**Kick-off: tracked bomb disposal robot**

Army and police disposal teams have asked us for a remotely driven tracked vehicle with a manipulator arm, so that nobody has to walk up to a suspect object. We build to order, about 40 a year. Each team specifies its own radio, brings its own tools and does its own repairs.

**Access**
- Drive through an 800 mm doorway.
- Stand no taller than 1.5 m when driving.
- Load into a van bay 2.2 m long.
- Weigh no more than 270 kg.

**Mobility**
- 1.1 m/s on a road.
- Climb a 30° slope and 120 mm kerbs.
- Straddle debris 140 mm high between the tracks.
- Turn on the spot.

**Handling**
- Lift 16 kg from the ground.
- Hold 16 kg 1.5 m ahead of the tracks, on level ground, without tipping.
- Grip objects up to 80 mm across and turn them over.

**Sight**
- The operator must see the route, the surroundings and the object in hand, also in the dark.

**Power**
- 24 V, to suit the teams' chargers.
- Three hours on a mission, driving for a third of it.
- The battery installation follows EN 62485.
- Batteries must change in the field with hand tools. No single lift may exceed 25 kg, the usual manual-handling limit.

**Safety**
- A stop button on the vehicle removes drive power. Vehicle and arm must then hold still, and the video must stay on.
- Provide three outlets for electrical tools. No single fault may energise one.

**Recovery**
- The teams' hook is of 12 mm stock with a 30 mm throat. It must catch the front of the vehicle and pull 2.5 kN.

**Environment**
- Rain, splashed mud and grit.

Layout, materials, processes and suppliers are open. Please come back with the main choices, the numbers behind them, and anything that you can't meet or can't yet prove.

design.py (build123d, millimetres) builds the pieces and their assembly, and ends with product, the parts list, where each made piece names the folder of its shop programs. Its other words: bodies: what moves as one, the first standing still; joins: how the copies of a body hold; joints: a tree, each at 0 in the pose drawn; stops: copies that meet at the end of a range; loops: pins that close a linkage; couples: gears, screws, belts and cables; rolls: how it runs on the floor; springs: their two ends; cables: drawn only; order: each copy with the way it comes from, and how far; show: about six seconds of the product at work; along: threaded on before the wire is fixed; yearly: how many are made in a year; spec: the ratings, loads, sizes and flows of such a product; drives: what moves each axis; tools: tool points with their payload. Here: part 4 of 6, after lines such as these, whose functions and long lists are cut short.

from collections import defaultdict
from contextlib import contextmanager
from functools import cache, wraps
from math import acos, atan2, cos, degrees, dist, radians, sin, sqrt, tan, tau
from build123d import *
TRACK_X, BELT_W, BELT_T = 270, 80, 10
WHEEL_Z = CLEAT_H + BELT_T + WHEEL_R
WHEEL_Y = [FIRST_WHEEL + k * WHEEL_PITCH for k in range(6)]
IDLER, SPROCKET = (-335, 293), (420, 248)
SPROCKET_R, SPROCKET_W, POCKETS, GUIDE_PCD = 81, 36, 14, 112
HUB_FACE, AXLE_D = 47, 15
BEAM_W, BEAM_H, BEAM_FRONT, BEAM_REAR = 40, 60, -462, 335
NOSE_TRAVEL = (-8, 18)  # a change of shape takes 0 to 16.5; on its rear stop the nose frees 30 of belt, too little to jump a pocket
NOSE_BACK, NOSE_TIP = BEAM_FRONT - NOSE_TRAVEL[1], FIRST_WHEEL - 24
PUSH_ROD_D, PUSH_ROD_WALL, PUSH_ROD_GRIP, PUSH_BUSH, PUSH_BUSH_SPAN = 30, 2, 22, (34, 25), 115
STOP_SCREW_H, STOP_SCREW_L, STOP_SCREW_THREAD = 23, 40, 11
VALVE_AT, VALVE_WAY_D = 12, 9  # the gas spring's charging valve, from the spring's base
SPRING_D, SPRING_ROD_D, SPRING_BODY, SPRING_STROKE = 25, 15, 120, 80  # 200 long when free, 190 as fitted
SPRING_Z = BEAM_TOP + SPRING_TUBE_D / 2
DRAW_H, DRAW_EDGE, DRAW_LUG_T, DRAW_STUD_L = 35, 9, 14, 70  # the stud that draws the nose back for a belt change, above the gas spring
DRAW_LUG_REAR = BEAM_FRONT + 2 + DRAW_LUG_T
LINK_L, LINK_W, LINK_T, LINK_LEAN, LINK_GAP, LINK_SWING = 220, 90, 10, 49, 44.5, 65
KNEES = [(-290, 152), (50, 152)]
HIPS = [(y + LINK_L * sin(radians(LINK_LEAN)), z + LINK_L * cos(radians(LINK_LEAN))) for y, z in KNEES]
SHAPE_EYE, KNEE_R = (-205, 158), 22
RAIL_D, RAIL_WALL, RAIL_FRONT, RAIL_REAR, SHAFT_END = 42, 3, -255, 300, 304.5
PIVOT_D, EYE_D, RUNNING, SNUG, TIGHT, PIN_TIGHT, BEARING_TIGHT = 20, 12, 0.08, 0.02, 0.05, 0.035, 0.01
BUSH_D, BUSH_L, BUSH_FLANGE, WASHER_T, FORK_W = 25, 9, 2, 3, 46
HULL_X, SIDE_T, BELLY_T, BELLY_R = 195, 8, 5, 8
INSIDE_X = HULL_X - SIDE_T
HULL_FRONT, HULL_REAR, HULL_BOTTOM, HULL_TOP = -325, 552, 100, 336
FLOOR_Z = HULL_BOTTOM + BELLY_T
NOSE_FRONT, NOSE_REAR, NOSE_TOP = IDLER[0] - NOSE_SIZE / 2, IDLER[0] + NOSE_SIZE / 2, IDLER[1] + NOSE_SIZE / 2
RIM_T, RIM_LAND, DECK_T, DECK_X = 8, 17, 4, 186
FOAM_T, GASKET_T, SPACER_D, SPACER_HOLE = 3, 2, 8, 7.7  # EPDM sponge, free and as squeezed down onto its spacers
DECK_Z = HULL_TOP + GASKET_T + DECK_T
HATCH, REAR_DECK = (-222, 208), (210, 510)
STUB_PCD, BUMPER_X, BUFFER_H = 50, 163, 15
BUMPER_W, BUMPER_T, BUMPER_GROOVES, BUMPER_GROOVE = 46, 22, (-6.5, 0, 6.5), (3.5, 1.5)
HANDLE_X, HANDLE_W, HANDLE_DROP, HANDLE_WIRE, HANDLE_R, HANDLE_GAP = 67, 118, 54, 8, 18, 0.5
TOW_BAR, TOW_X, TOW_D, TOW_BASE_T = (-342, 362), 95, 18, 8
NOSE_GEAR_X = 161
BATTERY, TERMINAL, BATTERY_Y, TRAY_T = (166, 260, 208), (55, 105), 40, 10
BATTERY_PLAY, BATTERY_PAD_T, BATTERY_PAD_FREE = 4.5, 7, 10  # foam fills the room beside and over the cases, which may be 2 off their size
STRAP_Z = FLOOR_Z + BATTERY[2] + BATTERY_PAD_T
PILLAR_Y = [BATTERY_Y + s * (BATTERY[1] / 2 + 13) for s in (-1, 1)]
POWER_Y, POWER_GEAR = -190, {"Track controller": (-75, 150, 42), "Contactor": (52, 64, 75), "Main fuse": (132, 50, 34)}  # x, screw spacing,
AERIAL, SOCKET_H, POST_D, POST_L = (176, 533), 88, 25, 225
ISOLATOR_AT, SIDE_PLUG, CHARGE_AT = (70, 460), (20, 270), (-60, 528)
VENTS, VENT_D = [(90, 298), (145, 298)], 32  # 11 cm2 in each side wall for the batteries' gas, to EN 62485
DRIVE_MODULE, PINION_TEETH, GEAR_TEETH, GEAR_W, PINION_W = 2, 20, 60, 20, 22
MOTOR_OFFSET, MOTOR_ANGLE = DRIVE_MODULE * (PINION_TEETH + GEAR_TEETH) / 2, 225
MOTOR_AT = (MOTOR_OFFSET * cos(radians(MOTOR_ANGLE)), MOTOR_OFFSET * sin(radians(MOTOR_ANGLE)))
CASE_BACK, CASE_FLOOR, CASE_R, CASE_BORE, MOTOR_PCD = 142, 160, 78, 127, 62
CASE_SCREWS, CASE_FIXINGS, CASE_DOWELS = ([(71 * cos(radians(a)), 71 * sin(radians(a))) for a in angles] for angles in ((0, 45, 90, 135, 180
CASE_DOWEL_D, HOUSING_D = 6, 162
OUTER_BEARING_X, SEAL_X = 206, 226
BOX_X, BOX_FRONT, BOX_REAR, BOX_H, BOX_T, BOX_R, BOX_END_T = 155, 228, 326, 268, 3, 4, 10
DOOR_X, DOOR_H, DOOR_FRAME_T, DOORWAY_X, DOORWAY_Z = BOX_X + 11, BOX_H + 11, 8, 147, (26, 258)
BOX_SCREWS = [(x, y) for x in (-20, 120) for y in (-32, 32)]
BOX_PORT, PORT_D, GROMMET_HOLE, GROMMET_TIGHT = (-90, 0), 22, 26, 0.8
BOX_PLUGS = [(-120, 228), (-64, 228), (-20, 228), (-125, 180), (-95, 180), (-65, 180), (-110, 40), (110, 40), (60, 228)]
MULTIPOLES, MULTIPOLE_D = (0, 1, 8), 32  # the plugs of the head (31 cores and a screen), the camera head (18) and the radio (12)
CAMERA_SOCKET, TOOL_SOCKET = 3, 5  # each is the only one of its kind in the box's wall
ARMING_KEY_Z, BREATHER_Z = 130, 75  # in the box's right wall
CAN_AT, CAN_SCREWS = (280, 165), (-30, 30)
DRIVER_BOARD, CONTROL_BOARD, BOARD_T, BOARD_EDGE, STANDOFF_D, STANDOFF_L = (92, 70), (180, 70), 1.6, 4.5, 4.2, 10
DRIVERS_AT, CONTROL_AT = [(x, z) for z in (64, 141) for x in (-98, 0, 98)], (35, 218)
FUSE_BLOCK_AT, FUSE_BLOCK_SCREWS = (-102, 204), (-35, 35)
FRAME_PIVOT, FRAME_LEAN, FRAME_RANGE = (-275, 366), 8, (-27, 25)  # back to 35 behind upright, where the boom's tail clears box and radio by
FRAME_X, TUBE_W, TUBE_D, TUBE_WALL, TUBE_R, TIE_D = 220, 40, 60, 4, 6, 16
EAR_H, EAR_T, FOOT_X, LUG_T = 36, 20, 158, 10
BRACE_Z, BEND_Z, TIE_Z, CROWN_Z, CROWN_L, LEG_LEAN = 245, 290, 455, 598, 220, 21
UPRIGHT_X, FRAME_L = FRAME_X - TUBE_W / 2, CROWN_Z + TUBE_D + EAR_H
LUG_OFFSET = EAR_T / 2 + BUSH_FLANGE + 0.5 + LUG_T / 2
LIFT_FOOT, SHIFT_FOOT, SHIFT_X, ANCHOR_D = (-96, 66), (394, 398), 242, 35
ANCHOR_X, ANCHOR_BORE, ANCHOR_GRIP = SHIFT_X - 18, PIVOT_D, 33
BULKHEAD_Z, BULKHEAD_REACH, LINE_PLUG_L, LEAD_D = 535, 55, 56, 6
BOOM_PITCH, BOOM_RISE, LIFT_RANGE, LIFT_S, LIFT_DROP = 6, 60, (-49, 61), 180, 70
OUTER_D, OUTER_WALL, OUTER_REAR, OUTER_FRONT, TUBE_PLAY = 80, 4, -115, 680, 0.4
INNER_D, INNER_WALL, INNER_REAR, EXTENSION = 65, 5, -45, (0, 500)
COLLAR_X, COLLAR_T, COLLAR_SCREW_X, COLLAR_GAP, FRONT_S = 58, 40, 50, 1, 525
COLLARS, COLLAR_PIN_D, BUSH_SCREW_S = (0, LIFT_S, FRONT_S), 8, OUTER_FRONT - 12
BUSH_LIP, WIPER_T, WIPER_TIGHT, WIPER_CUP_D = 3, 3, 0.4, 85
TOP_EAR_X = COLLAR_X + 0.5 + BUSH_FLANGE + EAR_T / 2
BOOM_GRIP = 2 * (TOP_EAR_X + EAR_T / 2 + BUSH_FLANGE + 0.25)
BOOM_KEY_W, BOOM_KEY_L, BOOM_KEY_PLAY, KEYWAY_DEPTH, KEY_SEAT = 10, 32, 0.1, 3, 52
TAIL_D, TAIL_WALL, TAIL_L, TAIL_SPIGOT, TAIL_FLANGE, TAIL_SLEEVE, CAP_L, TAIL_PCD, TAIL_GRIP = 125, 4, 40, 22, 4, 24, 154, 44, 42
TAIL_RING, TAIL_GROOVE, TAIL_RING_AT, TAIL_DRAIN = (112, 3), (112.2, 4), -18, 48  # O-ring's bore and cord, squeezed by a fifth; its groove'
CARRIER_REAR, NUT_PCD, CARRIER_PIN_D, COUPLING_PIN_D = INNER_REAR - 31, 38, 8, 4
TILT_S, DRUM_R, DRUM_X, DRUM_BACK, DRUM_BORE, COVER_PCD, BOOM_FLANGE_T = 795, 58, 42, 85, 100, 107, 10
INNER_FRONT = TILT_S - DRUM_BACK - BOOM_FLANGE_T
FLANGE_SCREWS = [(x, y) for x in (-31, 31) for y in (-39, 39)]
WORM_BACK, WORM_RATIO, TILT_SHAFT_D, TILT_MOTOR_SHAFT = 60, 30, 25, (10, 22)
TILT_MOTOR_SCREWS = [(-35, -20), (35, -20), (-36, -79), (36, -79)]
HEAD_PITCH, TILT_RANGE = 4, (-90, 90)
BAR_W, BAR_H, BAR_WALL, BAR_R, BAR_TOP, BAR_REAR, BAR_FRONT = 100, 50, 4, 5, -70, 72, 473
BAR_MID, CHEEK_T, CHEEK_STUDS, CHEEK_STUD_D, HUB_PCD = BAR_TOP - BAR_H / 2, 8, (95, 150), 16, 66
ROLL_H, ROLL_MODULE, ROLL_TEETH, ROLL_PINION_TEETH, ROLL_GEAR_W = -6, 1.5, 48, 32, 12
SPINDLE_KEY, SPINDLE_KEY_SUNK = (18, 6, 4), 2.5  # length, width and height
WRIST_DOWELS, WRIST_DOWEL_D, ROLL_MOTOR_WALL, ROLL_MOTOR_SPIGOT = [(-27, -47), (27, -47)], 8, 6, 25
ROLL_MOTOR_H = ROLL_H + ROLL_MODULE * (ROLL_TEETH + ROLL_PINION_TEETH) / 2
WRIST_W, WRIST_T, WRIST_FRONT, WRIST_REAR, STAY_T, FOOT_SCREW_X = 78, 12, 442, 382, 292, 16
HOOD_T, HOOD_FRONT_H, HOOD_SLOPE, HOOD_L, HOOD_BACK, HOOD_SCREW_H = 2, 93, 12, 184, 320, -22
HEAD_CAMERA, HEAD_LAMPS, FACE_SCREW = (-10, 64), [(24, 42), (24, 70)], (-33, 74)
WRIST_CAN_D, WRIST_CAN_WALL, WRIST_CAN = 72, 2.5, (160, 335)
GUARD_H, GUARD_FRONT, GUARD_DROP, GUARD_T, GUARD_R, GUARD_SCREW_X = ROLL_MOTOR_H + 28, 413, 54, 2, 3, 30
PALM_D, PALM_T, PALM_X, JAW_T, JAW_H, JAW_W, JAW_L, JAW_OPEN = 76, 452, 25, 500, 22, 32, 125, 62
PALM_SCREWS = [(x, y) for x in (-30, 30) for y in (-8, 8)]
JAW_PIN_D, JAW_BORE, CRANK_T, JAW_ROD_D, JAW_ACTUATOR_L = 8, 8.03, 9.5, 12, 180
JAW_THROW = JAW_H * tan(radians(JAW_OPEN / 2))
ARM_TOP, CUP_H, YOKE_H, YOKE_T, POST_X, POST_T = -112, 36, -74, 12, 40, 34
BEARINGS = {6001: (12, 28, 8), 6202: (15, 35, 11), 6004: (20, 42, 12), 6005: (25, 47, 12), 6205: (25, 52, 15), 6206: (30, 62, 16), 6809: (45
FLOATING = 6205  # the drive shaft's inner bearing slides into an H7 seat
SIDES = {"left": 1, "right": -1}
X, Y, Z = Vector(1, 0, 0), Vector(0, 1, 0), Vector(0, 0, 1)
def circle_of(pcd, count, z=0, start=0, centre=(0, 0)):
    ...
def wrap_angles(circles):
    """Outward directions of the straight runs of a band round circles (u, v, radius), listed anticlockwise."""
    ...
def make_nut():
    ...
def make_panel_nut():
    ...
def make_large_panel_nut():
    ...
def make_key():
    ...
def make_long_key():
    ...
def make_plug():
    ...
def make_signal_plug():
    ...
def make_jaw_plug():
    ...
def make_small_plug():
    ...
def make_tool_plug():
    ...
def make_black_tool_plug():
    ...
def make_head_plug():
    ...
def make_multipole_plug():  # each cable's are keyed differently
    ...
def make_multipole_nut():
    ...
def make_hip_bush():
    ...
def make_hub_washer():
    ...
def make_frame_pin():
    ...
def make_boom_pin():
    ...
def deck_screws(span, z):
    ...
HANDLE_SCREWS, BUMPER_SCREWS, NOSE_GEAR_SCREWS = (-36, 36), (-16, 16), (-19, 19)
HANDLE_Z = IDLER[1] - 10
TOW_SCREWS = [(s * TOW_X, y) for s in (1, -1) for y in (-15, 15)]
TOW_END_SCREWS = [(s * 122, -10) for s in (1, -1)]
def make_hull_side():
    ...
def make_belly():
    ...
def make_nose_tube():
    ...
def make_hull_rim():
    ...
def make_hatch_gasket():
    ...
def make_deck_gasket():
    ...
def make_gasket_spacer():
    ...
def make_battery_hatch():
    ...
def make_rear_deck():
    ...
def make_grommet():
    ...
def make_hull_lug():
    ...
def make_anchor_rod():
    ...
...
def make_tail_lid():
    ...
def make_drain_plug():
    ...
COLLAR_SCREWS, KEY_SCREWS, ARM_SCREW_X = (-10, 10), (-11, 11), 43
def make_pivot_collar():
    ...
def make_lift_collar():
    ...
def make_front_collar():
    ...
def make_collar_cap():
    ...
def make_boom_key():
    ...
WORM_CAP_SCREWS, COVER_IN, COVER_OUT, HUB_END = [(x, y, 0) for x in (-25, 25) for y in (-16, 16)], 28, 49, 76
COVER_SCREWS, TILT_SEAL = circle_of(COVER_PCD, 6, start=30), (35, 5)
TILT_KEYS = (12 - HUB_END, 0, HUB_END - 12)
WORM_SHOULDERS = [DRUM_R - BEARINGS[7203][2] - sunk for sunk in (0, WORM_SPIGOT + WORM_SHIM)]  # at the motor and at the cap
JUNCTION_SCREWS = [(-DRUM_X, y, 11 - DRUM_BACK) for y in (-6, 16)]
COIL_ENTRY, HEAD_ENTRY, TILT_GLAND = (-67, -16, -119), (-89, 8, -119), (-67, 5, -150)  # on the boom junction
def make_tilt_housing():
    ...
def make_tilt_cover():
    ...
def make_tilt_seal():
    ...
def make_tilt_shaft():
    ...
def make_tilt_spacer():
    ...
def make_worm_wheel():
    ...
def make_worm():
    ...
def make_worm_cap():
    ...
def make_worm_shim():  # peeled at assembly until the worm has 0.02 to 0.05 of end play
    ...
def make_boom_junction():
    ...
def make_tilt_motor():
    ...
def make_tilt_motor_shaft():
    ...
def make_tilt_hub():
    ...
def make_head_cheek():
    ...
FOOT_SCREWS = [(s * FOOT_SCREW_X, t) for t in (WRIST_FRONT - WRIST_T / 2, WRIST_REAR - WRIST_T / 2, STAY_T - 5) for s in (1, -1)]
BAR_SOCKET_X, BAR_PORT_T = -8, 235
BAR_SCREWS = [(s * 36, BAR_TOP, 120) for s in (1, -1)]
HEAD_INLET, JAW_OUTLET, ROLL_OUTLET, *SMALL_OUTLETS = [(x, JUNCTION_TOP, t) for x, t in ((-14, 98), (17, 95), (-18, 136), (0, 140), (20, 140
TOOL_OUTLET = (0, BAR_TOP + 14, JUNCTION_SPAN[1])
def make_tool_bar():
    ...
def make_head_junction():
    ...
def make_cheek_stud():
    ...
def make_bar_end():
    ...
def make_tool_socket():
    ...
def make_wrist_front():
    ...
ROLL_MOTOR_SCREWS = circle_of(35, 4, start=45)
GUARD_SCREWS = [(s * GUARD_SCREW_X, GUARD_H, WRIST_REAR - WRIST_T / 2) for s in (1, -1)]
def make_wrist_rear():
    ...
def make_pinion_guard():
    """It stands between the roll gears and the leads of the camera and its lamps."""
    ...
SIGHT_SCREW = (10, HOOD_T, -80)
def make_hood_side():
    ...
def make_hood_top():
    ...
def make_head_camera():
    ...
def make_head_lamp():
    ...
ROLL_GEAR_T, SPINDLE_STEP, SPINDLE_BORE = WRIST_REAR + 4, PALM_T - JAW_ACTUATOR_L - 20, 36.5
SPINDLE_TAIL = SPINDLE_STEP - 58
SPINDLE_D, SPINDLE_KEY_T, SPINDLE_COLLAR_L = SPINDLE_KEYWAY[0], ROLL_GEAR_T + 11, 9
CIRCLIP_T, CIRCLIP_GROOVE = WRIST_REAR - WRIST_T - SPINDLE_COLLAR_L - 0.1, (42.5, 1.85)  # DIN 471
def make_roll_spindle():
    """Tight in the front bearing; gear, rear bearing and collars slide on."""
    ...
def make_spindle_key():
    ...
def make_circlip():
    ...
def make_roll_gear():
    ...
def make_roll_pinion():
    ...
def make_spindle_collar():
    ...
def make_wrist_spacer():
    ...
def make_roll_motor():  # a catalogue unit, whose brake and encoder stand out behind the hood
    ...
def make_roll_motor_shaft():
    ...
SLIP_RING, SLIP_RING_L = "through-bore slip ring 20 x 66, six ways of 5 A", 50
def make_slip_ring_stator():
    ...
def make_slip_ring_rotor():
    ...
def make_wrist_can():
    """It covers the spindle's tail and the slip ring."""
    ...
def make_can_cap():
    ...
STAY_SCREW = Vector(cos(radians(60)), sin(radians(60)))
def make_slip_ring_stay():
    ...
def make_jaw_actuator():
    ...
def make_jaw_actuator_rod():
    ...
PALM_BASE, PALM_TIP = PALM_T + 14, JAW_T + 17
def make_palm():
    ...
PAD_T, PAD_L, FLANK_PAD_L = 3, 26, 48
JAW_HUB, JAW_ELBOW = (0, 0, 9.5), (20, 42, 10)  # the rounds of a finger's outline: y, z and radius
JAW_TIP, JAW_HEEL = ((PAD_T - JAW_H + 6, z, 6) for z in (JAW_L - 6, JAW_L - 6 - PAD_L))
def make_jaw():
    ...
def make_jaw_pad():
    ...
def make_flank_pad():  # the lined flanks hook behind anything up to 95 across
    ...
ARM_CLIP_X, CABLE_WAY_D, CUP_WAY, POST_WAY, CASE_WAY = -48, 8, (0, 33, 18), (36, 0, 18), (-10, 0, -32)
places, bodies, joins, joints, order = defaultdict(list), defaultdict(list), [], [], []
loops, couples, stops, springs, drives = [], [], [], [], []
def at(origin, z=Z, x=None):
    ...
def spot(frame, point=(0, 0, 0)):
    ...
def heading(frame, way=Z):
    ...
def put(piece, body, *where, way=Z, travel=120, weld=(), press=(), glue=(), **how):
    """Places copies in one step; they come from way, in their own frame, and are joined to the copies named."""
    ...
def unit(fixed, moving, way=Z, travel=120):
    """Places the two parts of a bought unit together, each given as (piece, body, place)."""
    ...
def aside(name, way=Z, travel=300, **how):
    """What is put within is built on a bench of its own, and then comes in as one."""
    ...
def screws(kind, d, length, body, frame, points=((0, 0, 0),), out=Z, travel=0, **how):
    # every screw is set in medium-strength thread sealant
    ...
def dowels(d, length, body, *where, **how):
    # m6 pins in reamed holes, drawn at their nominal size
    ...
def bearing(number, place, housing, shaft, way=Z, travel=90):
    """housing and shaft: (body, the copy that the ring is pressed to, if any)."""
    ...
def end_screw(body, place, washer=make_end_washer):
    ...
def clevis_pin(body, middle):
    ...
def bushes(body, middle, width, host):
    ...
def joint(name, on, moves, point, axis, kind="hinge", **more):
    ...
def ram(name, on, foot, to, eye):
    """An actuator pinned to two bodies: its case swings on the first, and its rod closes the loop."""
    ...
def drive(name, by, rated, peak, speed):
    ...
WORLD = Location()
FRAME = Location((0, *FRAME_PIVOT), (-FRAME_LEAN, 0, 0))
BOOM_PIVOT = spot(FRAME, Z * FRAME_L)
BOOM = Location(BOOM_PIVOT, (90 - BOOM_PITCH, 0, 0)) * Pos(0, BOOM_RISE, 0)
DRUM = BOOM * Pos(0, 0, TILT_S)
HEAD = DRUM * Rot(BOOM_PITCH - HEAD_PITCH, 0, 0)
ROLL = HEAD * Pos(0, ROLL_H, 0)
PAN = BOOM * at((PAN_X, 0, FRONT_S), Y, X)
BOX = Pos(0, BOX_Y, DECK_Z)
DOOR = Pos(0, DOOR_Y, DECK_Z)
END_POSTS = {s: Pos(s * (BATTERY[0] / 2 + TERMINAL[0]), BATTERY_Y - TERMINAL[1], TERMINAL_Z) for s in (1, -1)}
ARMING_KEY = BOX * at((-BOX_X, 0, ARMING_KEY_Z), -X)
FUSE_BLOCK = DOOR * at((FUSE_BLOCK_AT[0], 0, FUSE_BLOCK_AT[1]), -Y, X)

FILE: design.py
GUARD_CLIP, CAMERA_CLIP = HEAD * at(Y * GUARD_T + GUARD_SCREWS[0], Y, -X), PAN * at((ARM_CLIP_X, 0, ARM_TOP - 10), -Z, Y)
LEAD_CLIPS = [FRAME * at((x, TUBE_D / 2, BRACE_Z), Y, X * x) for x in BRACE_CLIPS]
TAIL_CLIPS = [FRAME * at((TAIL_CLIP_X, TUBE_D / 2, z), Y, -X) for z in (BRACE_Z, CROWN_Z + TUBE_D / 2)]
LEGS = [FRAME * Rot(0, 0, turn) * Location((UPRIGHT_X, 0, BEND_Z), (0, -LEG_LEAN, 0)) for turn in (0, 180)]
BULKHEAD = LEGS[0] * Pos(TUBE_W / 2 + BULKHEAD_REACH, 0, BULKHEAD_Z - BEND_Z)


def build_hull():
    # bearing housings, idler stubs, shaft sleeves and the box are bedded on the hull in flange sealant
    belly = put(make_belly, "hull", WORLD)
    put(make_battery_tray, "hull", Pos(0, 0, FLOOR_Z), travel=300, weld=belly)
    nose = put(make_nose_tube, "hull", Pos(0, *IDLER), weld=belly)
    sides = [put(make_hull_side, "hull", Pos(s * (HULL_X - SIDE_T / 2), 0, 0), way=X * s, weld=[belly, nose]) for s in (1, -1)]
    rim = put(make_hull_rim, "hull", Pos(0, 0, HULL_TOP), weld=[*sides, nose, belly])
    put(make_anchor_rod, "hull", at((0, *SHIFT_FOOT), X), travel=480, weld=sides)
    put(make_aerial_socket, "hull", *[Pos(s * AERIAL[0], AERIAL[1], HULL_TOP) for s in (1, -1)], weld=rim)
    put(make_hull_lug, "hull", *[Pos(s * FOOT_X + k * LUG_OFFSET, *FRAME_PIVOT) for s in (1, -1) for k in (1, -1)], weld=rim)


def guide_disc(body, face):
    put(make_guide_disc, body, face)
    screws("Cap", 6, 20, body, face, circle_of(GUIDE_PCD, 4, SPROCKET_W / 2 + 6), travel=50)


def wheel_half(body, face):
    wheel = put(make_road_wheel, body, face, travel=40)
    end_screw(body, face * Pos(0, 0, HUB_FACE))
    return wheel


def build_track_drive(side, s):
    # the gear case and its motor are bedded in flange sealant, and the gears run in EP grease
    axis, wheel, rotor = at((0, *SPROCKET), X * s, Y * s), f"{side} sprocket", f"{side} pinion"
    mount = axis * Pos(*MOTOR_AT, CASE_BACK)
    with aside(f"{side} gearbox", path=[[-25 * s, 0, 0], [0, -380, 0], [0, 0, 300]]):
        case = put(make_gear_case, "hull", axis)
        motor = unit((make_track_motor, "hull", mount), (make_track_motor_shaft, rotor, mount * Rot(0, 0, MOTOR_ANGLE)), -Z)
        screws("Cap", 6, 20, "hull", axis, circle_of(MOTOR_PCD, 4, CASE_FLOOR - 7, centre=MOTOR_AT), travel=60)
        pinion = put(make_drive_pinion, rotor, axis * Location((*MOTOR_AT, GEAR_X - 1), (0, 0, MOTOR_ANGLE)), press=motor[1])  # keyed, and shrunk on at 180 C
        dowels(CASE_DOWEL_D, 16, "hull", *[axis * Pos(u, v, INSIDE_X - 10) for u, v in CASE_DOWELS], press=case)
    screws("Cap", 6, 20, "hull", axis, [(u, v, HULL_X) for u, v in CASE_FIXINGS])
    with aside(f"{side} output", X * s, 90):  # built on the bench, it slides in through the hull's side
        housing = put(make_bearing_housing, "hull", axis)
        put(make_shaft_seal, "hull", axis * Pos(0, 0, SEAL_X), way=-Z, press=housing)
        with aside(f"{side} drive shaft", X * -s, 130):
            shaft = put(make_drive_shaft, wheel, axis)
            put(make_key, wheel, axis * Pos(DRIVE_KEYS[0][0] / 2 - 4, 0, DRIVE_KEYS[0][1]), way=X)
            gear = put(make_drive_gear, wheel, axis * Pos(0, 0, GEAR_X), way=-Z, press=shaft)
            bearing(FLOATING, axis * Pos(0, 0, CASE_FLOOR - BEARINGS[FLOATING][2]), ("hull",), (wheel, shaft), -Z)
            bearing(6206, axis * Pos(0, 0, OUTER_BEARING_X), ("hull",), (wheel, shaft))
    screws("Cap", 6, 30, "hull", axis, [(u, v, HULL_X + 8) for u, v in CASE_SCREWS])
    put(make_long_key, wheel, axis * Pos(DRIVE_KEYS[1][0] / 2 - 4, 0, TRACK_X), way=X, travel=20)
    middle = axis * Pos(0, 0, TRACK_X)
    with aside(f"{side} sprocket", X * s, 110):
        sprocket = put(make_sprocket, wheel, middle)
        guide_disc(wheel, middle * Rot(180, 0, 0))
    end_screw(wheel, middle * Pos(0, 0, SPROCKET_W / 2), make_hub_washer)
    joint(f"{side} track", "hull", wheel, spot(middle), X)
    joint(f"{side} pinion", "hull", rotor, spot(mount), X)
    couples.append({"follows": f"{side} pinion", "drive": f"{side} track", "ratio": -GEAR_TEETH / PINION_TEETH, "between": [pinion, gear]})
    drive(f"{side} track", motor, 105, 150, 222)  # low gear: 1.6 N m and 3000 rpm through 81:1
    return sprocket


def build_road_wheel(side, number, on, host, middle, belt):
    body = f"{side} wheel {number}"
    fixed, floating = (at(spot(middle), way, Y) * Pos(0, 0, BEAM_W / 2 - BEARINGS[6202][2]) for way in (-X, X))
    inner = bearing(6202, fixed, (on, host), (body,))[1]  # its outer ring is set in retaining compound
    axle = put(make_wheel_axle, body, at(spot(middle), X, Y), press=inner)
    bearing(6202, floating, (on,), (body, axle))
    wheel = wheel_half(body, middle * Rot(180, 0, 0))
    joint(body, on, body, spot(middle), X)
    couples.append({"follows": body, "drive": f"{side} track", "between": [wheel, belt["sprocket"]], "belt": belt["track"]})


def build_link(body, s, hip, knee, facing):
    """A welded link, pinned to its knee. Facing X its web lies behind its middle, facing -X before it."""
    along = (Vector(0, *knee) - Vector(0, *hip)).normalized()
    faces = [at((s * TRACK_X + k * (LINK_GAP + LINK_T) / 2, *hip), X * k, along) for k in (-s, s)]
    with aside(body, -along, 120):
        web = put(make_link_web, body, at((s * TRACK_X, *hip), facing, along))
        plates = [put(make_link_plate, body, face, travel=40, weld=web) for face in faces]
        for face, plate in zip(faces, plates):
            put(make_hip_bush, body, face * Pos(0, 0, LINK_T / 2), press=plate)
    put(make_link_pin, body, faces[0] * at((LINK_L, 0, LINK_T / 2), -Z), way=-Z, travel=80, press=plates[0])
    end_screw(body, faces[1] * Pos(LINK_L, 0, LINK_T / 2))


def build_running_gear(side, s, sprocket):
    x, beam_body, nose_body = s * TRACK_X, f"{side} beam", f"{side} nose"
    belt = {"track": f"Track-{len(places['Track']) + 1}", "sprocket": sprocket}
    outward = lambda point, offset=TRACK_X: at((s * offset, *point), X * s, Y * s)
    for hip in HIPS:
        put(make_shaft_sleeve, "hull", outward(hip, HULL_X))
        screws("Set", 6, 8, "hull", outward(hip, HULL_X), [(0, (SLEEVE_D - RUNNING) / 2, 15)], Y)
    put(make_plug, "hull", outward(SIDE_PLUG, HULL_X), travel=30)
    put(make_hull_vent, "hull", *[outward(vent, HULL_X) for vent in VENTS], travel=30)
    put(make_idler_stub, "hull", outward(IDLER, 0))
    screws("Cap", 8, 16, "hull", outward(IDLER, 0), circle_of(STUB_PCD, 4, HULL_X + 8, 45))

    joint(f"{side} track shape", "hull", f"{side} front link", (x, *HIPS[0]), X, range=[0, LINK_SWING])
    joint(f"{side} knee", f"{side} front link", beam_body, (x, *KNEES[0]), X)
    joint(f"{side} rear link", "hull", f"{side} rear link", (x, *HIPS[1]), X)
    loops.append({"between": [f"{side} rear link", beam_body], "at": [x, *KNEES[1]], "axis": list(X)})
    joint(f"{side} tensioner", beam_body, nose_body, (x, BEAM_FRONT, WHEEL_Z), Y, "slide", range=list(NOSE_TRAVEL))
    with aside(f"{side} bogie", X * s, 130):
        beam = put(make_wheel_beam, beam_body, Pos(x, 0, WHEEL_Z))
        lugs = put(make_beam_lug, beam_body, *[Pos(x, *knee) for knee in KNEES], weld=beam)
        put(make_actuator_lug, beam_body, Pos(x, *SHAPE_EYE), weld=beam)
        tube = put(make_spring_tube, beam_body, at((x, SPRING_SEAT, SPRING_Z), -Y, X), way=Y, weld=[beam, lugs[0]])
        put(make_draw_lug, beam_body, Location((x, DRAW_LUG_REAR - DRAW_LUG_T / 2, SPRING_Z + DRAW_H), (0, 0, 90)), weld=tube)
        for knee, host in zip(KNEES, lugs):
            bushes(beam_body, Pos(x, *knee), BEAM_W, host)
        put(make_guide_bush, beam_body, at((x, BEAM_FRONT, WHEEL_Z), -Y), press=beam)
        put(make_push_rod_bush, beam_body, *[at((x, BEAM_FRONT + depth, SPRING_Z), -Y) for depth in (0, PUSH_BUSH_SPAN - PUSH_BUSH[1])], travel=130, press=tube)
        base = at((x, NOSE_BACK - PUSH_ROD_GRIP, SPRING_Z), Y, X * s)
        with aside(f"{side} nose", -Y, 170):
            nose = put(make_beam_nose, nose_body, Pos(x, WHEEL_Y[0], WHEEL_Z))
            put(make_guide_rod, nose_body, at((x, NOSE_BACK, WHEEL_Z), Y), press=nose)  # pressed in with retaining compound
            put(make_push_rod, nose_body, base, press=nose)
            spring = unit((make_track_spring, nose_body, base), (make_track_spring_rod, beam_body, at((x, SPRING_SEAT, SPRING_Z), -Y)), travel=190)
            # the valve faces outboard, clear of belt and wheel: the spring is charged once the first belt is on, and stays charged when a belt is changed
            put(make_charging_valve, nose_body, base * at((SPRING_D / 2, 0, VALVE_AT), X), travel=30)
            put(make_draw_stud, nose_body, at((x, NOSE_BACK - DRAW_LUG_T, SPRING_Z + DRAW_H), Y), travel=90)  # set in retaining compound
        # the nut stands 2 clear of the lug when the nose is right forward
        put(make_draw_nut, nose_body, at((x, DRAW_LUG_REAR - NOSE_TRAVEL[0] + 2, SPRING_Z + DRAW_H), Y), travel=40)
        stop = put(make_stop_screw, beam_body, at((x, BEAM_FRONT, WHEEL_Z + STOP_SCREW_H), -Y), travel=130)
        for number, y in enumerate(WHEEL_Y, 1):
            build_road_wheel(side, number, *((nose_body, nose) if number == 1 else (beam_body, beam)), outward((y, WHEEL_Z)), belt)
        foot, eye = Vector(x, *SHAPE_EYE), Vector(x, *HIPS[1])
        build_link(f"{side} rear link", s, HIPS[1], KNEES[1], X)
        actuator = unit((make_shape_actuator, f"{side} shape case", at(foot, eye - foot, -X)), (make_shape_actuator_rod, f"{side} shape rod", at(eye, eye - foot, X)), Y)
        clevis_pin(f"{side} shape case", at(foot, X * s, -Z))
        build_link(f"{side} front link", s, HIPS[0], KNEES[0], -X)
    with aside(f"{side} belt", X * s, 130):
        idler, seat_z = put(make_idler, f"{side} idler", outward(IDLER)), IDLER_SPAN - BEARINGS[6004][2]
        # both bearings have C4 clearance for their tight seats, and their outer rings are set in retaining compound
        bearing(6004, outward(IDLER) * Rot(180, 0, 0) * Pos(0, 0, seat_z), (f"{side} idler", idler), ("hull",))
        put(make_idler_spacer, "hull", outward(IDLER, TRACK_X - seat_z))
        bearing(6004, outward(IDLER, TRACK_X + seat_z), (f"{side} idler", idler), ("hull",))
        with aside(f"{side} corded track", path=[[0, -14, 32], [130 * s, 0, 0]]):
            cords = put(make_track_cords, "hull", Pos(x, 0, 0))
            joins.append([put(make_track, "hull", Pos(x, 0, 0), way=X * s), cords, "overmould"])
    end_screw("hull", outward(IDLER, TRACK_X + IDLER_SPAN))
    joint(f"{side} idler", "hull", f"{side} idler", (x, *IDLER), X)
    couples.append({"follows": f"{side} idler", "drive": f"{side} track", "between": [idler, sprocket], "belt": belt["track"]})
    guide_disc(f"{side} sprocket", outward(SPROCKET))
    for number, y in enumerate(WHEEL_Y, 1):
        wheel_half(f"{side} wheel {number}", outward((y, WHEEL_Z)))
    put(make_hub_washer, "hull", *[outward(hip, SHAFT_END) for hip in HIPS])
    rail_x = SHAFT_END + WASHER_T + RAIL_D / 2
    with aside(f"{side} rail", X * s, 60):
        rail = put(make_side_rail, "hull", Location((s * rail_x, 0, HIPS[0][1]), (0, 90 - 90 * s, 0)))
        for y, way in ((RAIL_FRONT, -Y), (RAIL_REAR, Y)):
            put(make_rail_cap, "hull", at((s * rail_x, y, HIPS[0][1]), way), press=rail)
    screws("Cap", 8, 20, "hull", WORLD, [(s * (rail_x - sqrt((RAIL_D / 2 - RAIL_WALL) ** 2 - 6.5 ** 2)), *hip) for hip in HIPS], X * s, 65)
    ram(f"{side} shape", beam_body, foot, "hull", eye)
    drive(f"{side} track shape", actuator, 380, 470, 4)  # 4500 N on its shortest lever of 85
    springs.append({"copy": spring[1], "from": [beam_body, [x, SPRING_SEAT, SPRING_Z]], "to": [nose_body, list(spot(base, Z * SPRING_BODY))]})
    stops.extend({"joint": f"{side} tensioner", "at": end, "between": pair} for end, pair in zip(NOSE_TRAVEL, ([nose, stop], [nose, beam])))


def gasket(piece, place, holes, out, **how):
    put(piece, "hull", place, **how)
    put(make_gasket_spacer, "hull", *[place * at(p, out) for p in holes], travel=10)


def bolts(frame, heads, out):
    """Screws and nuts through the box's sheet and a unit's foot."""
    screws("Button", 4, 12, "hull", frame, heads, out)
    put(make_nut, "hull", *[frame * at(Vector(p) - out * (BOX_T + 4), -out) for p in heads], travel=12)


def wall_fitting(piece, nut, place):
    put(piece, "hull", place, travel=40)
    put(nut, "hull", place * at(Z * -BOX_T, -Z), path=[list(heading(place) * -35), [0, 95, 0]])


def build_supply():
    for make, (x, span, _) in zip((make_track_controller, make_contactor, make_main_fuse), POWER_GEAR.values()):
        place = Pos(x, POWER_Y, FLOOR_Z + TRAY_T)
        put(make, "hull", place, path=[[0, 0, 10], [0, 230, 0], [0, 0, 260]])
        screws("Cap", 5, 12, "hull", place, [(s * span / 2, 0, 5) for s in (1, -1)])
    put(make_battery_liner, "hull", Pos(0, BATTERY_Y, FLOOR_Z), travel=260, glue="Battery tray-1")
    for s in (1, -1):
        battery = put(make_battery, "hull", Location((s * BATTERY[0] / 2, BATTERY_Y, FLOOR_Z), (0, 0, 90 - 90 * s)), travel=320)
        joins.append([put(make_terminal_fuse, "hull", END_POSTS[s]), battery, "clamp"])
    put(make_battery_pillar, "hull", *[Pos(0, y, FLOOR_Z + TRAY_T) for y in PILLAR_Y], travel=240)
    with aside("battery strap"):
        strap = put(make_battery_strap, "hull", Pos(0, BATTERY_Y, STRAP_Z))
        put(make_battery_pad, "hull", Pos(0, BATTERY_Y, STRAP_Z - BATTERY_PAD_FREE), way=-Z, glue=strap)
    screws("Cap", 8, 16, "hull", WORLD, [(0, y, STRAP_Z + 4) for y in PILLAR_Y])
    gasket(make_hatch_gasket, Pos(0, 0, HULL_TOP), deck_screws(HATCH, 0), Z)
    put(make_battery_hatch, "hull", Pos(0, 0, HULL_TOP + GASKET_T))
    screws("Button", 5, 12, "hull", WORLD, deck_screws(HATCH, DECK_Z))
    under_rod = [[0, 0, 11], [0, -140, 0], [0, 0, 120]]
    gasket(make_deck_gasket, Pos(0, 0, HULL_TOP), deck_screws(REAR_DECK, 0), Z, path=under_rod)
    with aside("rear deck", path=under_rod):
        wall = put(make_box_wall, "hull", BOX)
        ends = put(make_box_end, "hull", BOX, BOX * Pos(0, 0, BOX_H - BOX_END_T), way=Y, travel=160, weld=wall)
        put(make_door_frame, "hull", Pos(0, BOX_REAR, DECK_Z), way=Y, weld=[wall, *ends])
        deck = put(make_rear_deck, "hull", Pos(0, 0, HULL_TOP + GASKET_T), way=-Z)
        put(make_grommet, "hull", BOX * Pos(*BOX_PORT, -DECK_T), way=-Z, press=deck)  # packed with sealing compound round its leads, which keeps the batteries' gas out of the box
        screws("Button", 6, 12, "hull", BOX, [(x, y, -DECK_T) for x, y in BOX_SCREWS], -Z)
        put(make_isolator, "hull", Pos(*ISOLATOR_AT, DECK_Z))
        put(make_large_panel_nut, "hull", at((*ISOLATOR_AT, DECK_Z - DECK_T), -Z))
    screws("Button", 5, 12, "hull", WORLD, deck_screws(REAR_DECK, DECK_Z))
    put(make_plug, "hull", Pos(*CHARGE_AT, HULL_TOP))
    put(make_radio, "hull", BOX * Pos(0, 0, BOX_H))
    screws("Button", 6, 12, "hull", BOX, [(x, y, BOX_H + 4) for x, y in BOX_SCREWS])
    kinds = {CAMERA_SOCKET: make_signal_plug, TOOL_SOCKET: make_tool_plug}
    sockets = [(make_multipole_plug, make_multipole_nut) if number in MULTIPOLES else (kinds.get(number, make_plug), make_panel_nut) for number in range(len(BOX_PLUGS))]
    for socket, (x, z) in zip(sockets, BOX_PLUGS):
        wall_fitting(*socket, at((x, BOX_FRONT, DECK_Z + z), -Y))
    wall_fitting(make_arming_key, make_large_panel_nut, ARMING_KEY)
    wall_fitting(make_breather, make_panel_nut, BOX * at((-BOX_X, 0, BREATHER_Z), -X))
    put(make_stop_button, "hull", BOX * Pos(*BOX_PORT, BOX_H))
    can = Pos(BOX_X, CAN_AT[0], DECK_Z + CAN_AT[1])
    put(make_video_transmitter, "hull", can, way=X)
    bolts(can, [(4, y, 0) for y in CAN_SCREWS], X)
    gasket(make_door_gasket, Pos(0, BOX_REAR + DOOR_FRAME_T, DECK_Z), [(x, 0, z) for x, z in DOOR_HOLES], Y, path=[[0, 10, 0], [0, 0, 300]])
    with aside("box door", path=[[0, 32, 0], [0, 0, 300]]):
        plate = put(make_box_door, "hull", DOOR)
        put(make_standoff, "hull", *[DOOR * at((x, BOX_T, z), -Y) for x, z in STANDOFFS], way=-Z, press=plate)
        put(make_fuse_block, "hull", FUSE_BLOCK)
        bolts(FUSE_BLOCK, [(x, 0, -BOX_T) for x in FUSE_BLOCK_SCREWS], -Z)
        put(make_driver_board, "hull", *[DOOR * at((x, BOX_T - STANDOFF_L, z), -Y, X) for x, z in DRIVERS_AT])
        put(make_control_board, "hull", DOOR * at((CONTROL_AT[0], BOX_T - STANDOFF_L, CONTROL_AT[1]), -Y, X))
        screws("Cap", 3, 8, "hull", DOOR, [(x, BOX_T - STANDOFF_L - BOARD_T, z) for x, z in STANDOFFS], -Y)
    screws("Button", 4, 12, "hull", DOOR, [(x, BOX_T, z) for x, z in DOOR_HOLES], Y)
    for s, aerial in ((1, make_whip_aerial), (-1, make_video_aerial)):
        foot = Pos(s * AERIAL[0], AERIAL[1], HULL_TOP + SOCKET_H - 50)
        put(make_aerial_post, "hull", foot)
        screws("Set", 6, 8, "hull", foot, [(0, POST_D / 2 + 8, 25)], Y)
        put(aerial, "hull", foot * Pos(0, 0, POST_L))


def build_nose():
    for side, s in SIDES.items():
        face = at((s * HANDLE_X, NOSE_FRONT, HANDLE_Z), -Y, X)
        with aside(f"{side} handle", -Y, 60):
            plate = put(make_handle_plate, "hull", face)
            put(make_handle, "hull", face * Location((0, 13, 3 + HANDLE_WIRE / 2), (-24, 0, 0)), weld=plate)
        screws("Button", 6, 10, "hull", face, [(x, 0, 3) for x in HANDLE_SCREWS], travel=12)
        face = at((s * BUMPER_X, NOSE_FRONT, IDLER[1]), -Y, X)
        put(make_nose_bumper, "hull", face)
        screws("Cap", 6, 25, "hull", face, [(0, y, BUMPER_T - 4) for y in BUMPER_SCREWS])
        foot = Pos(s * NOSE_GEAR_X, IDLER[0], NOSE_TOP)
        put(make_tool_junction if s > 0 else make_driving_camera, "hull", foot)
        screws("Cap", 4, 10, "hull", foot, [(x, 20, 4) for x in NOSE_GEAR_SCREWS])
    put(make_tool_plug, "hull", *[at((NOSE_GEAR_X, IDLER[0] - 20, NOSE_TOP + z), -Y) for z in (20, 44)], travel=30)
    put(make_nose_buffer, "hull", at((0, NOSE_FRONT, IDLER[1] + BUFFER_H), -Y), travel=30)
    put(make_tow_base, "hull", Pos(0, TOW_BAR[0], NOSE_TOP))
    screws("Cap", 6, 16, "hull", Pos(0, TOW_BAR[0], NOSE_TOP), [(x, y, TOW_BASE_T) for x, y in TOW_END_SCREWS])
    with aside("tow bar", Z, 80):
        put(make_tow_bar, "hull", at((0, *TOW_BAR), X))
        for s in (1, -1):
            put(make_tow_block, "hull", Location((s * TOW_X, *TOW_BAR), (0, 0, 90 + 90 * s)), way=-X)
    screws("Cap", 6, 50, "hull", Pos(0, *TOW_BAR), [(x, y, 10) for x, y in TOW_SCREWS])
    for kind, length, x in (("Cap", 20, -TOW_X), ("Set", 8, TOW_X)):
        screws(kind, 6, length, "hull", Pos(x, *TOW_BAR), [Z * ((TOW_D - RUNNING) / 2 + length)])


def cable_clip(body, place, clip=make_cable_clip):
    put(clip, body, place, travel=25)
    screws("Cap", 4, 6, body, place, [Z * 1.5])


def build_frame():
    with aside("frame", heading(FRAME), 120):
        sill = put(make_frame_sill, "frame", FRAME * Pos(0, 0, EAR_H + TUBE_D / 2))
        uprights = put(make_frame_upright, "frame", *[FRAME * Rot(0, 0, turn) * Pos(UPRIGHT_X, 0, 0) for turn in (0, 180)], weld=sill)
        put(make_frame_brace, "frame", FRAME * Pos(0, 0, BRACE_Z), weld=uprights)
        put(make_anchor_rod, "frame", FRAME * at(Z * BRACE_Z, X), travel=480, weld=uprights)
        legs = [put(make_frame_leg, "frame", leg, weld=upright) for leg, upright in zip(LEGS, uprights)]
        put(make_frame_tie, "frame", FRAME * at(Z * TIE_Z, X, Z), way=Y, weld=legs)
        crown = put(make_frame_crown, "frame", FRAME * Pos(0, 0, CROWN_Z + TUBE_D / 2), weld=legs)
        bracket = put(make_connector_bracket, "frame", BULKHEAD * at(Z * -4, X, Z), weld=legs[0])
        put(make_lift_lug, "frame", *[FRAME * at((s * (FORK_W / 2 - 4), *LIFT_FOOT), -Y, X) for s in (1, -1)], weld=sill)
        ears = [(FRAME * Location((s * FOOT_X, 0, 0), (180, 0, 0)), sill) for s in (1, -1)] + [(FRAME * Pos(s * TOP_EAR_X, 0, FRAME_L), crown) for s in (1, -1)]
        for place, ear in [(place, put(make_frame_ear, "frame", place, weld=host)) for place, host in ears]:
            bushes("frame", place, EAR_T, ear)
        for s in (1, -1):
            put(make_tube_cap, "frame", FRAME * at((s * FRAME_X, 0, EAR_H + TUBE_D / 2), X * s, Y), press=sill)
            put(make_tube_cap, "frame", FRAME * at((s * CROWN_L / 2, 0, CROWN_Z + TUBE_D / 2), X * s, Y), travel=20, press=crown)
        put(make_coil_connector, "frame", BULKHEAD, path=[list(heading(BULKHEAD) * 66), [0, 400, 0]])
        screws("Cap", 4, 10, "frame", BULKHEAD, [(0, s * 24, 3) for s in (1, -1)])
        for x, z in SILL_CLIPS + CROWN_CLIPS:
            cable_clip("frame", FRAME * at((x, -TUBE_D / 2, z), -Y, -X if x > -100 else X))
        for place in LEAD_CLIPS:
            cable_clip("frame", place)
        for place in TAIL_CLIPS:
            cable_clip("frame", place, make_small_clip)
    for s in (1, -1):
        grip = LUG_OFFSET + LUG_T / 2
        put(make_frame_pin, "hull", at((s * (FOOT_X - grip), *FRAME_PIVOT), X * s), path=[[-50 * s, 0, 0], [0, 200, 0], [0, 0, 400]])
        end_screw("hull", at((s * (FOOT_X + grip), *FRAME_PIVOT), X * s))
    # unless both track shapes stand at 0, the controller keeps the extension at 0 and the frame shift at 0 or below;
    # while either is beyond that, it locks the track shapes
    joint("frame shift", "hull", "frame", (0, *FRAME_PIVOT), X, range=list(FRAME_RANGE))
    for side, s in SIDES.items():
        foot, eye = Vector(s * SHIFT_X, *SHIFT_FOOT), spot(FRAME, (s * SHIFT_X, 0, BRACE_Z))
        ends = {body: at((s * ANCHOR_X, point.Y, point.Z), X * s, -Z) for body, point in (("hull", foot), ("frame", eye))}
        for number, (body, end) in enumerate(ends.items(), 1):
            put(make_anchor_pin, body, end, travel=60, press=f"Anchor rod-{number}")  # pressed in with retaining compound
        actuator = unit((make_shift_actuator, f"{side} shift case", at(foot, eye - foot, (eye - foot).cross(X))), (make_shift_actuator_rod, f"{side} shift rod", at(eye, eye - foot, X)), Y * -s)
        for body, end in ends.items():
            end_screw(body, end * Pos(0, 0, ANCHOR_GRIP))
        ram(f"{side} shift", "hull", foot, "frame", eye)
    drive("frame shift", actuator, 1400, 1700, 4)  # both actuators, held by current to 3400 N each, on their shortest lever of 207; one is named

def build_boom():
    # wiper cup, key, tail housing and gearbox are bedded in flange sealant
    forward, tail = heading(BOOM), BOOM * Pos(0, 0, OUTER_REAR)
    with aside("boom", Z, 150):
        outer = put(make_outer_tube, "boom", BOOM)
        for make, station in zip((make_pivot_collar, make_lift_collar, make_front_collar), COLLARS):
            place = BOOM * Pos(0, 0, station)
            halves = put(make, "boom", place, way=-Y), put(make_collar_cap, "boom", place, way=Y)
            joins.extend([half, outer, "clamp"] for half in halves)
            dowels(COLLAR_PIN_D, 14, "boom", place * at(Y * (OUTER_D / 2 - OUTER_WALL + 0.2), Y), press=halves[1])
            screws("Cap", 6, 40, "boom", place, [(s * COLLAR_SCREW_X, 30, z) for s in (1, -1) for z in COLLAR_SCREWS], Y)
        with aside("inner boom", forward, 860):
            inner = put(make_inner_tube, "inner boom", BOOM)
            put(make_boom_flange, "inner boom", BOOM * Pos(0, 0, INNER_FRONT), weld=inner)
            put(make_wiper_cup, "boom", BOOM * Pos(0, 0, OUTER_FRONT), way=-Z, travel=780)
            put(make_boom_wiper, "boom", BOOM * Pos(0, 0, OUTER_FRONT + BUSH_LIP), way=-Z, travel=780)
            put(make_front_bush, "boom", BOOM * Pos(0, 0, OUTER_FRONT), way=-Z, travel=780)
            with aside("nut carrier", -forward, 560):
                carrier = put(make_nut_carrier, "inner boom", BOOM)
                put(make_slide_ring, "inner boom", BOOM * Pos(0, 0, CARRIER_REAR + 6))
                nut, lead = unit((make_lead_nut, "inner boom", BOOM * Pos(0, 0, CARRIER_REAR)), (make_lead_screw, "lead screw", BOOM), -Z, 580)
                screws("Cap", 5, 20, "inner boom", BOOM, circle_of(NUT_PCD, 4, CARRIER_REAR - 10, 45), -Z)
            for s in (1, -1):
                dowels(CARRIER_PIN_D, 16, "inner boom", BOOM * at((s * 16, 0, CARRIER_PIN_S), X * s), press=carrier)
        for way in RADIAL_SCREWS:
            screws("Button", 4, 8, "boom", BOOM, [way * WIPER_CUP_D / 2 + Z * BUSH_SCREW_S], way)
        seat_place = BOOM * at((0, -KEY_SEAT, FRONT_S), -Y, X)
        key = put(make_boom_key, "boom", seat_place)
        screws("Cap", 4, 10, "boom", seat_place, [(x, 0, 4) for x in KEY_SCREWS])
        with aside("tail housing", -forward, 70):
            housing = put(make_tail_housing, "boom", tail)
            bearing(6001, tail * Pos(0, 0, TAIL_SPIGOT - BEARINGS[6001][2]), ("boom", housing), ("lead screw",))
            bearing(6001, tail, ("boom", housing), ("lead screw",), -Z)
            coupling, mount = put(make_screw_coupling, "lead screw", tail, way=-Z), tail * Pos(0, 0, -TAIL_L)
            motor = unit((make_extension_motor, "boom", mount), (make_extension_motor_shaft, "lead screw", mount), -Z)
            screws("Cap", 4, 50, "boom", mount * Pos(0, 0, TAIL_GRIP), GEARBOX_SCREWS, travel=80)
            screws("Set", 5, 8, "lead screw", BOOM, [(11, 0, COUPLING_SCREW_S)], X, 60)
        for way in RADIAL_SCREWS:
            screws("Button", 5, 12, "boom", BOOM, [way * OUTER_D / 2 + Z * TAIL_SCREW_S], way)
        dowels(COUPLING_PIN_D, 24, "lead screw", BOOM * at((-12, 0, COUPLING_PIN_S), X), press=coupling)
        for way, _, thread in PIN_WAYS:
            screws("Set", thread, 8, "boom", BOOM, [way * (TAIL_SLEEVE_D / 2 - 0.5) + Z * COUPLING_PIN_S], way)
        put(make_tail_ring, "boom", tail * Pos(0, 0, TAIL_RING_AT), way=-Z, travel=150)
        with aside("tail cap", -forward, 170):
            cap, lid = put(make_tail_cap, "boom", tail), tail * at(Z * (-TAIL_FLANGE - CAP_L), -Z, X)
            put(make_tail_lid, "boom", lid, weld=cap)
            put(make_drain_plug, "boom", lid * Pos(0, TAIL_DRAIN, 4), travel=20)
        for way in RADIAL_SCREWS:
            screws("Button", 5, 12, "boom", BOOM, [way * TAIL_D / 2 + Z * CAP_SCREW_S], way)
        put(make_plug, "boom", BOOM * at((0, -TAIL_D / 2, TAIL_PLUG_S), -Y), travel=30)
    put(make_boom_pin, "boom", at(BOOM_PIVOT - X * BOOM_GRIP / 2, X), way=-Z, travel=190)
    end_screw("boom", at(BOOM_PIVOT + X * BOOM_GRIP / 2, X))
    screws("Set", 6, 8, "boom", BOOM, [(0, -BOOM_RISE, RUNNING / 2 - 18)], -Z)
    foot, eye = spot(FRAME, (0, *LIFT_FOOT)), spot(BOOM, (0, -LIFT_DROP, LIFT_S))
    actuator = unit((make_lift_actuator, "lift case", at(foot, eye - foot, X)), (make_actuator_rod, "lift rod", at(eye, eye - foot, X)), -Y)
    clevis_pin("frame", at(foot, -X, Y))
    clevis_pin("boom", at(eye, X, Z))
    joint("boom lift", "frame", "boom", BOOM_PIVOT, -X, range=list(LIFT_RANGE))
    ram("lift", "frame", foot, "boom", eye)
    drive("boom lift", actuator, 590, 740, 5)  # 6000 N on a lever of 180 in the middle of the range and 99 at its ends
    joint("extension", "boom", "inner boom", spot(BOOM, Z * FRONT_S), forward, "slide", range=list(EXTENSION))
    joint("lead screw", "boom", "lead screw", spot(tail), forward)
    couples.append({"follows": "lead screw", "drive": "extension", "ratio": -90, "between": [lead, nut], "unit": True})
    stops.extend({"joint": "extension", "at": end, "between": pair} for end, pair in zip(EXTENSION, ([carrier, housing], [inner, key])))
    drive("extension", motor, 950, 1200, 40)  # 1.72 N m at 600 rpm on the Tr16 x 4 screw; the payload, fully out and uphill on dry bushes, takes 810 N


def build_head_tilt():
    # covers, worm cap and motor are bedded in flange sealant, and the worm set runs in synthetic gear grease
    across, worm_axis = [HEAD * at(Z * 0, X * s, Y) for s in (1, -1)], DRUM * at(Z * -WORM_BACK, Y, X)
    with aside("tilt drive", heading(BOOM), 100):
        housing = put(make_tilt_housing, "inner boom", DRUM)
        faces = [DRUM * at(Z * 0, X * s, Y) for s in (1, -1)]
        with aside("tilt shaft", X, 140):
            shaft = put(make_tilt_shaft, "head", across[0])
            put(make_long_key, "head", across[0] * Pos(8.5, 0, 0), way=X)
            wheel = put(make_worm_wheel, "head", across[0])
            put(make_tilt_spacer, "head", across[0] * Pos(0, 0, 15))
            for face in faces:
                bearing(6005, face * Pos(0, 0, COVER_IN), ("inner boom",), ("head", shaft))
        for face in faces:
            with aside(f"tilt cover {len(places['Tilt cover']) + 1}", heading(face), 70):
                cover = put(make_tilt_cover, "inner boom", face)
                put(make_tilt_seal, "inner boom", face * Pos(0, 0, COVER_OUT - TILT_SEAL[1]), press=cover)
            screws("Cap", 3, 12, "inner boom", face * Pos(0, 0, COVER_OUT - 3), COVER_SCREWS)
        worm = put(make_worm, "worm", worm_axis)
        for end, shoulder in zip((worm_axis, worm_axis * Rot(180, 0, 0)), WORM_SHOULDERS):
            bearing(7203, end * Pos(0, 0, shoulder), ("inner boom",), ("worm", worm))
        put(make_worm_shim, "inner boom", end * Pos(0, 0, shoulder + BEARINGS[7203][2]))
        put(make_worm_cap, "inner boom", end * Pos(0, 0, DRUM_R))
        screws("Button", 4, 12, "inner boom", end * Pos(0, 0, DRUM_R + 5), WORM_CAP_SCREWS)
        motor = unit((make_tilt_motor, "inner boom", DRUM * Pos(0, DRUM_R, 0)), (make_tilt_motor_shaft, "worm", worm_axis * at(Z * DRUM_R, -Z, X)), Y)
        screws("Cap", 4, 12, "inner boom", DRUM, [(x, DRUM_R + 6, z) for x, z in TILT_MOTOR_SCREWS], Y)
    for x, y in FLANGE_SCREWS:
        screws("Cap", 8, 25, "inner boom", BOOM, [(x, y, INNER_FRONT)], -Z, path=[list(heading(BOOM) * -30), [4 * x, 0, 0]])
    put(make_boom_junction, "inner boom", DRUM, way=-X)
    screws("Button", 4, 12, "inner boom", DRUM * Pos(-4, 0, 0), JUNCTION_SCREWS, -X)
    put(make_multipole_plug, "inner boom", DRUM * at(COIL_ENTRY, -Y), travel=30)
    put(make_head_plug, "inner boom", DRUM * at(HEAD_ENTRY, -X), travel=30)
    with aside("tool bar", heading(HEAD), 100):
        build_wrist()
    for s, face in zip((1, -1), across):
        put(make_key, "head", face * Pos(8.5, 0, TILT_KEYS[-1]), way=X, travel=30)
        put(make_head_cheek, "head", HEAD * Pos(s * (BAR_W + CHEEK_T) / 2, 0, 0), way=X * s, travel=50)
        screws("Button", 8, 20, "head", HEAD, [(s * (BAR_W / 2 + CHEEK_T), BAR_MID, t) for t in CHEEK_STUDS], X * s)
        put(make_tilt_hub, "head", face, travel=50)
        screws("Cap", 6, 12, "head", face, circle_of(HUB_PCD, 4, BAR_W / 2 + CHEEK_T + 4.5, 45), travel=30)
        end_screw("head", face * Pos(0, 0, HUB_END), make_hub_washer)
    joint("worm", "inner boom", "worm", spot(worm_axis), heading(worm_axis))
    couples.append({"follows": "worm", "drive": "head tilt", "ratio": WORM_RATIO, "between": [worm, wheel], "unit": True})
    drive("head tilt", motor, 140, 220, 15)  # 9.5 N m at 75 rpm through the worm, at 50 per cent; the motor's spring brake holds it


def build_wrist():
    joint("head tilt", "inner boom", "head", spot(DRUM), -X, range=list(TILT_RANGE))
    forward, bearing_w = heading(HEAD), BEARINGS[6809][2]
    bar = put(make_tool_bar, "head", HEAD)
    put(make_cheek_stud, "head", *[HEAD * at((0, BAR_MID, t), X) for t in CHEEK_STUDS], weld=bar)
    put(make_bar_end, "head", HEAD * Pos(0, BAR_MID, BAR_FRONT), weld=bar)
    put(make_grommet, "head", HEAD * at((0, BAR_TOP, BAR_PORT_T), -Y), way=-Z, press=bar)
    put(make_head_junction, "head", HEAD, way=Y)
    screws("Button", 4, 8, "head", HEAD * Pos(0, 4, 0), BAR_SCREWS, Y)
    put(make_black_tool_plug, "head", HEAD * Pos(TOOL_OUTLET), travel=15)
    for plug, entries in ((make_head_plug, [HEAD_INLET]), (make_jaw_plug, [JAW_OUTLET]), (make_signal_plug, [ROLL_OUTLET]), (make_small_plug, SMALL_OUTLETS)):
        put(plug, "head", *[HEAD * at(entry, Y) for entry in entries], travel=30)
    put(make_tool_socket, "head", HEAD * Pos(BAR_SOCKET_X, BAR_MID, BAR_FRONT + 6))
    mount = HEAD * Pos(0, ROLL_MOTOR_H, WRIST_REAR - ROLL_MOTOR_WALL)
    turned = mount * Rot(0, 0, 180 / ROLL_PINION_TEETH)
    with aside("wrist", heading(HEAD, Y), 60):  # two dowels line its bearings up before it is screwed to the bar
        spindle = put(make_roll_spindle, "gripper", ROLL)
        with aside("wrist front", -forward, 270):
            front = put(make_wrist_front, "head", HEAD * Pos(0, 0, WRIST_FRONT))
            bearing(6809, ROLL * Pos(0, 0, WRIST_FRONT - bearing_w), ("head", front), ("gripper", spindle))
            dowels(WRIST_DOWEL_D, 70, "head", *[HEAD * at((*p, WRIST_FRONT - 1), -Z) for p in WRIST_DOWELS], press=front)
        put(make_wrist_spacer, "head", *[HEAD * Pos(*p, WRIST_REAR) for p in WRIST_DOWELS], way=-Z, travel=160)
        put(make_spindle_key, "gripper", ROLL * Pos(SPINDLE_D / 2 - SPINDLE_KEY_SUNK, 0, SPINDLE_KEY_T), way=X, travel=30)
        gear = put(make_roll_gear, "gripper", ROLL * Pos(0, 0, ROLL_GEAR_T), way=-Z, travel=230)
        screws("Set", 5, 6, "gripper", ROLL, [(30, 0, ROLL_GEAR_T + 17)], X)
        put(make_spindle_collar, "gripper", ROLL * at(Z * ROLL_GEAR_T, -Z), travel=210)
        with aside("roll drive", -forward, 230):
            rear = put(make_wrist_rear, "head", HEAD * Pos(0, 0, WRIST_REAR))
            bearing(6809, ROLL * Pos(0, 0, WRIST_REAR - WRIST_T), ("head", rear), ("gripper",), -Z)
            motor = unit((make_roll_motor, "head", mount), (make_roll_motor_shaft, "roll pinion", turned), -Z)
            screws("Button", 4, 12, "head", mount * Pos(0, 0, ROLL_MOTOR_WALL), ROLL_MOTOR_SCREWS)
            pinion = put(make_roll_pinion, "roll pinion", turned * Pos(0, 0, 10))
            screws("Set", 5, 6, "roll pinion", turned, [(13.5, 0, 27)], X)
        put(make_spindle_collar, "gripper", ROLL * at(Z * (WRIST_REAR - WRIST_T), -Z), travel=210)
        put(make_circlip, "gripper", ROLL * at(Z * CIRCLIP_T, -Z, X), travel=180)
        ring, stay = ROLL * Pos(0, 0, SPINDLE_TAIL), ROLL * Pos(0, 0, STAY_T - 10)
        unit((make_slip_ring_stator, "head", ring), (make_slip_ring_rotor, "gripper", ring), -Z, 70)
        screws("Set", 4, 6, "gripper", ring, [(16, 0, SLIP_RING_L + 4)], X)
        can = put(make_wrist_can, "head", ROLL, way=-Z, travel=160)
        put(make_slip_ring_stay, "head", stay, way=-Z, travel=150)
        screws("Button", 4, 6, "head", ring, [(-WRIST_CAN_D / 2, 0, SLIP_RING_L / 2)], -X)
        put(make_can_cap, "head", ROLL * Pos(0, 0, WRIST_CAN[0]), way=-Z, travel=20, press=can)
    screws("Cap", 6, 16, "head", HEAD, [(x, BAR_TOP - BAR_WALL, t) for x, t in FOOT_SCREWS], -Y, 70)
    screws("Cap", 5, 12, "head", stay, [STAY_SCREW * (WRIST_CAN_D / 2 + 12) + Z * 5], STAY_SCREW)
    put(make_pinion_guard, "head", HEAD, way=Y)
    put(make_small_clip, "head", GUARD_CLIP, travel=25)
    screws("Cap", 4, 12, "head", GUARD_CLIP, [Z * 1.5])
    screws("Cap", 4, 10, "head", HEAD * Pos(0, GUARD_T, 0), GUARD_SCREWS[1:], Y)
    screws("Button", 4, 8, "head", HEAD, [(*FACE_SCREW, WRIST_FRONT)])
    put(make_head_camera, "head", HEAD * Pos(*HEAD_CAMERA, WRIST_FRONT))
    put(make_head_lamp, "head", *[HEAD * Pos(*p, WRIST_FRONT) for p in HEAD_LAMPS])
    with aside("hood", heading(HEAD, Y), 180):
        roof = HEAD * Location((0, HOOD_FRONT_H - HOOD_T, WRIST_FRONT + 2), (HOOD_SLOPE, 0, 0))
        top = put(make_hood_top, "head", roof)
        put(make_hood_side, "head", *[HEAD * Pos(s * (WRIST_W + HOOD_T) / 2, 0, 0) for s in (1, -1)], way=-Y, weld=top)
        screws("Cap", 4, 6, "head", roof, [SIGHT_SCREW], Y)
        put(make_nut, "head", roof * at(Vector(SIGHT_SCREW) - Y * HOOD_T, -Y), travel=20)
    for s in (1, -1):
        screws("Button", 4, 8, "head", HEAD, [(s * (WRIST_W / 2 + HOOD_T), HOOD_SCREW_H, t - WRIST_T / 2) for t in (WRIST_FRONT, WRIST_REAR)], X * s)
    joint("gripper roll", "head", "gripper", spot(ROLL, Z * WRIST_FRONT), forward)
    joint("roll pinion", "head", "roll pinion", spot(mount), forward)
    couples.append({"follows": "roll pinion", "drive": "gripper roll", "ratio": -ROLL_TEETH / ROLL_PINION_TEETH, "between": [pinion, gear]})
    drive("gripper roll", motor, 18, 28, 44)  # 0.064 N m and 3000 rpm through 405:1; the gearbox gives 12 and 19 N m of it

    pin, flank = ROLL * Pos(0, 0, JAW_T - JAW_THROW), wrap_angles([JAW_HEEL, JAW_ELBOW])[0]
    joint("jaws", "gripper", "jaw rod", spot(pin), forward, "slide", range=[0, round(2 * JAW_THROW, 1)])
    with aside("gripper", forward, 220):
        palm = put(make_palm, "gripper", ROLL)
        actuator = unit((make_jaw_actuator, "gripper", ROLL * Pos(0, 0, PALM_T)), (make_jaw_actuator_rod, "jaw rod", pin), -Z)
        for name, turn in (("upper jaw", 0), ("lower jaw", 180)):
            pivot = ROLL * Rot(0, 0, turn) * Pos(0, JAW_H, JAW_T)
            with aside(name, heading(pivot, Y), 70):
                jaw = put(make_jaw, name, pivot)
                put(make_jaw_pad, name, pivot * at((0, PAD_T - JAW_H, JAW_L - 6 - PAD_L / 2), -Y, X), glue=jaw)
                put(make_flank_pad, name, pivot * at((0, *JAW_HEEL[:2]), (0, cos(flank), sin(flank)), X) * Pos(0, -FLANK_PAD_L / 2 - 0.5, JAW_HEEL[2]), glue=jaw)
            dowels(JAW_PIN_D, 2 * PALM_X, "gripper", pivot * at(X * -PALM_X, X), press=palm)
            joint(name, "gripper", name, spot(pivot), heading(pivot, -X))
            loops.append({"type": "slot", "between": [name, "jaw rod"], "at": list(spot(pin)), "axis": list(X), "along": list((spot(pin) - spot(pivot)).normalized())})
        dowels(JAW_PIN_D, 45, "jaw rod", pin * at(X * -22.5, X), press=actuator[1])  # set in the rod's H7 eye with retaining compound
    screws("Cap", 4, 20, "gripper", ROLL, [(x, y, PALM_BASE) for x, y in PALM_SCREWS])
    drive("jaws", actuator, 3600, 4000, 3)  # 315 N between the pads, which hold twice the payload at a friction of 0.5
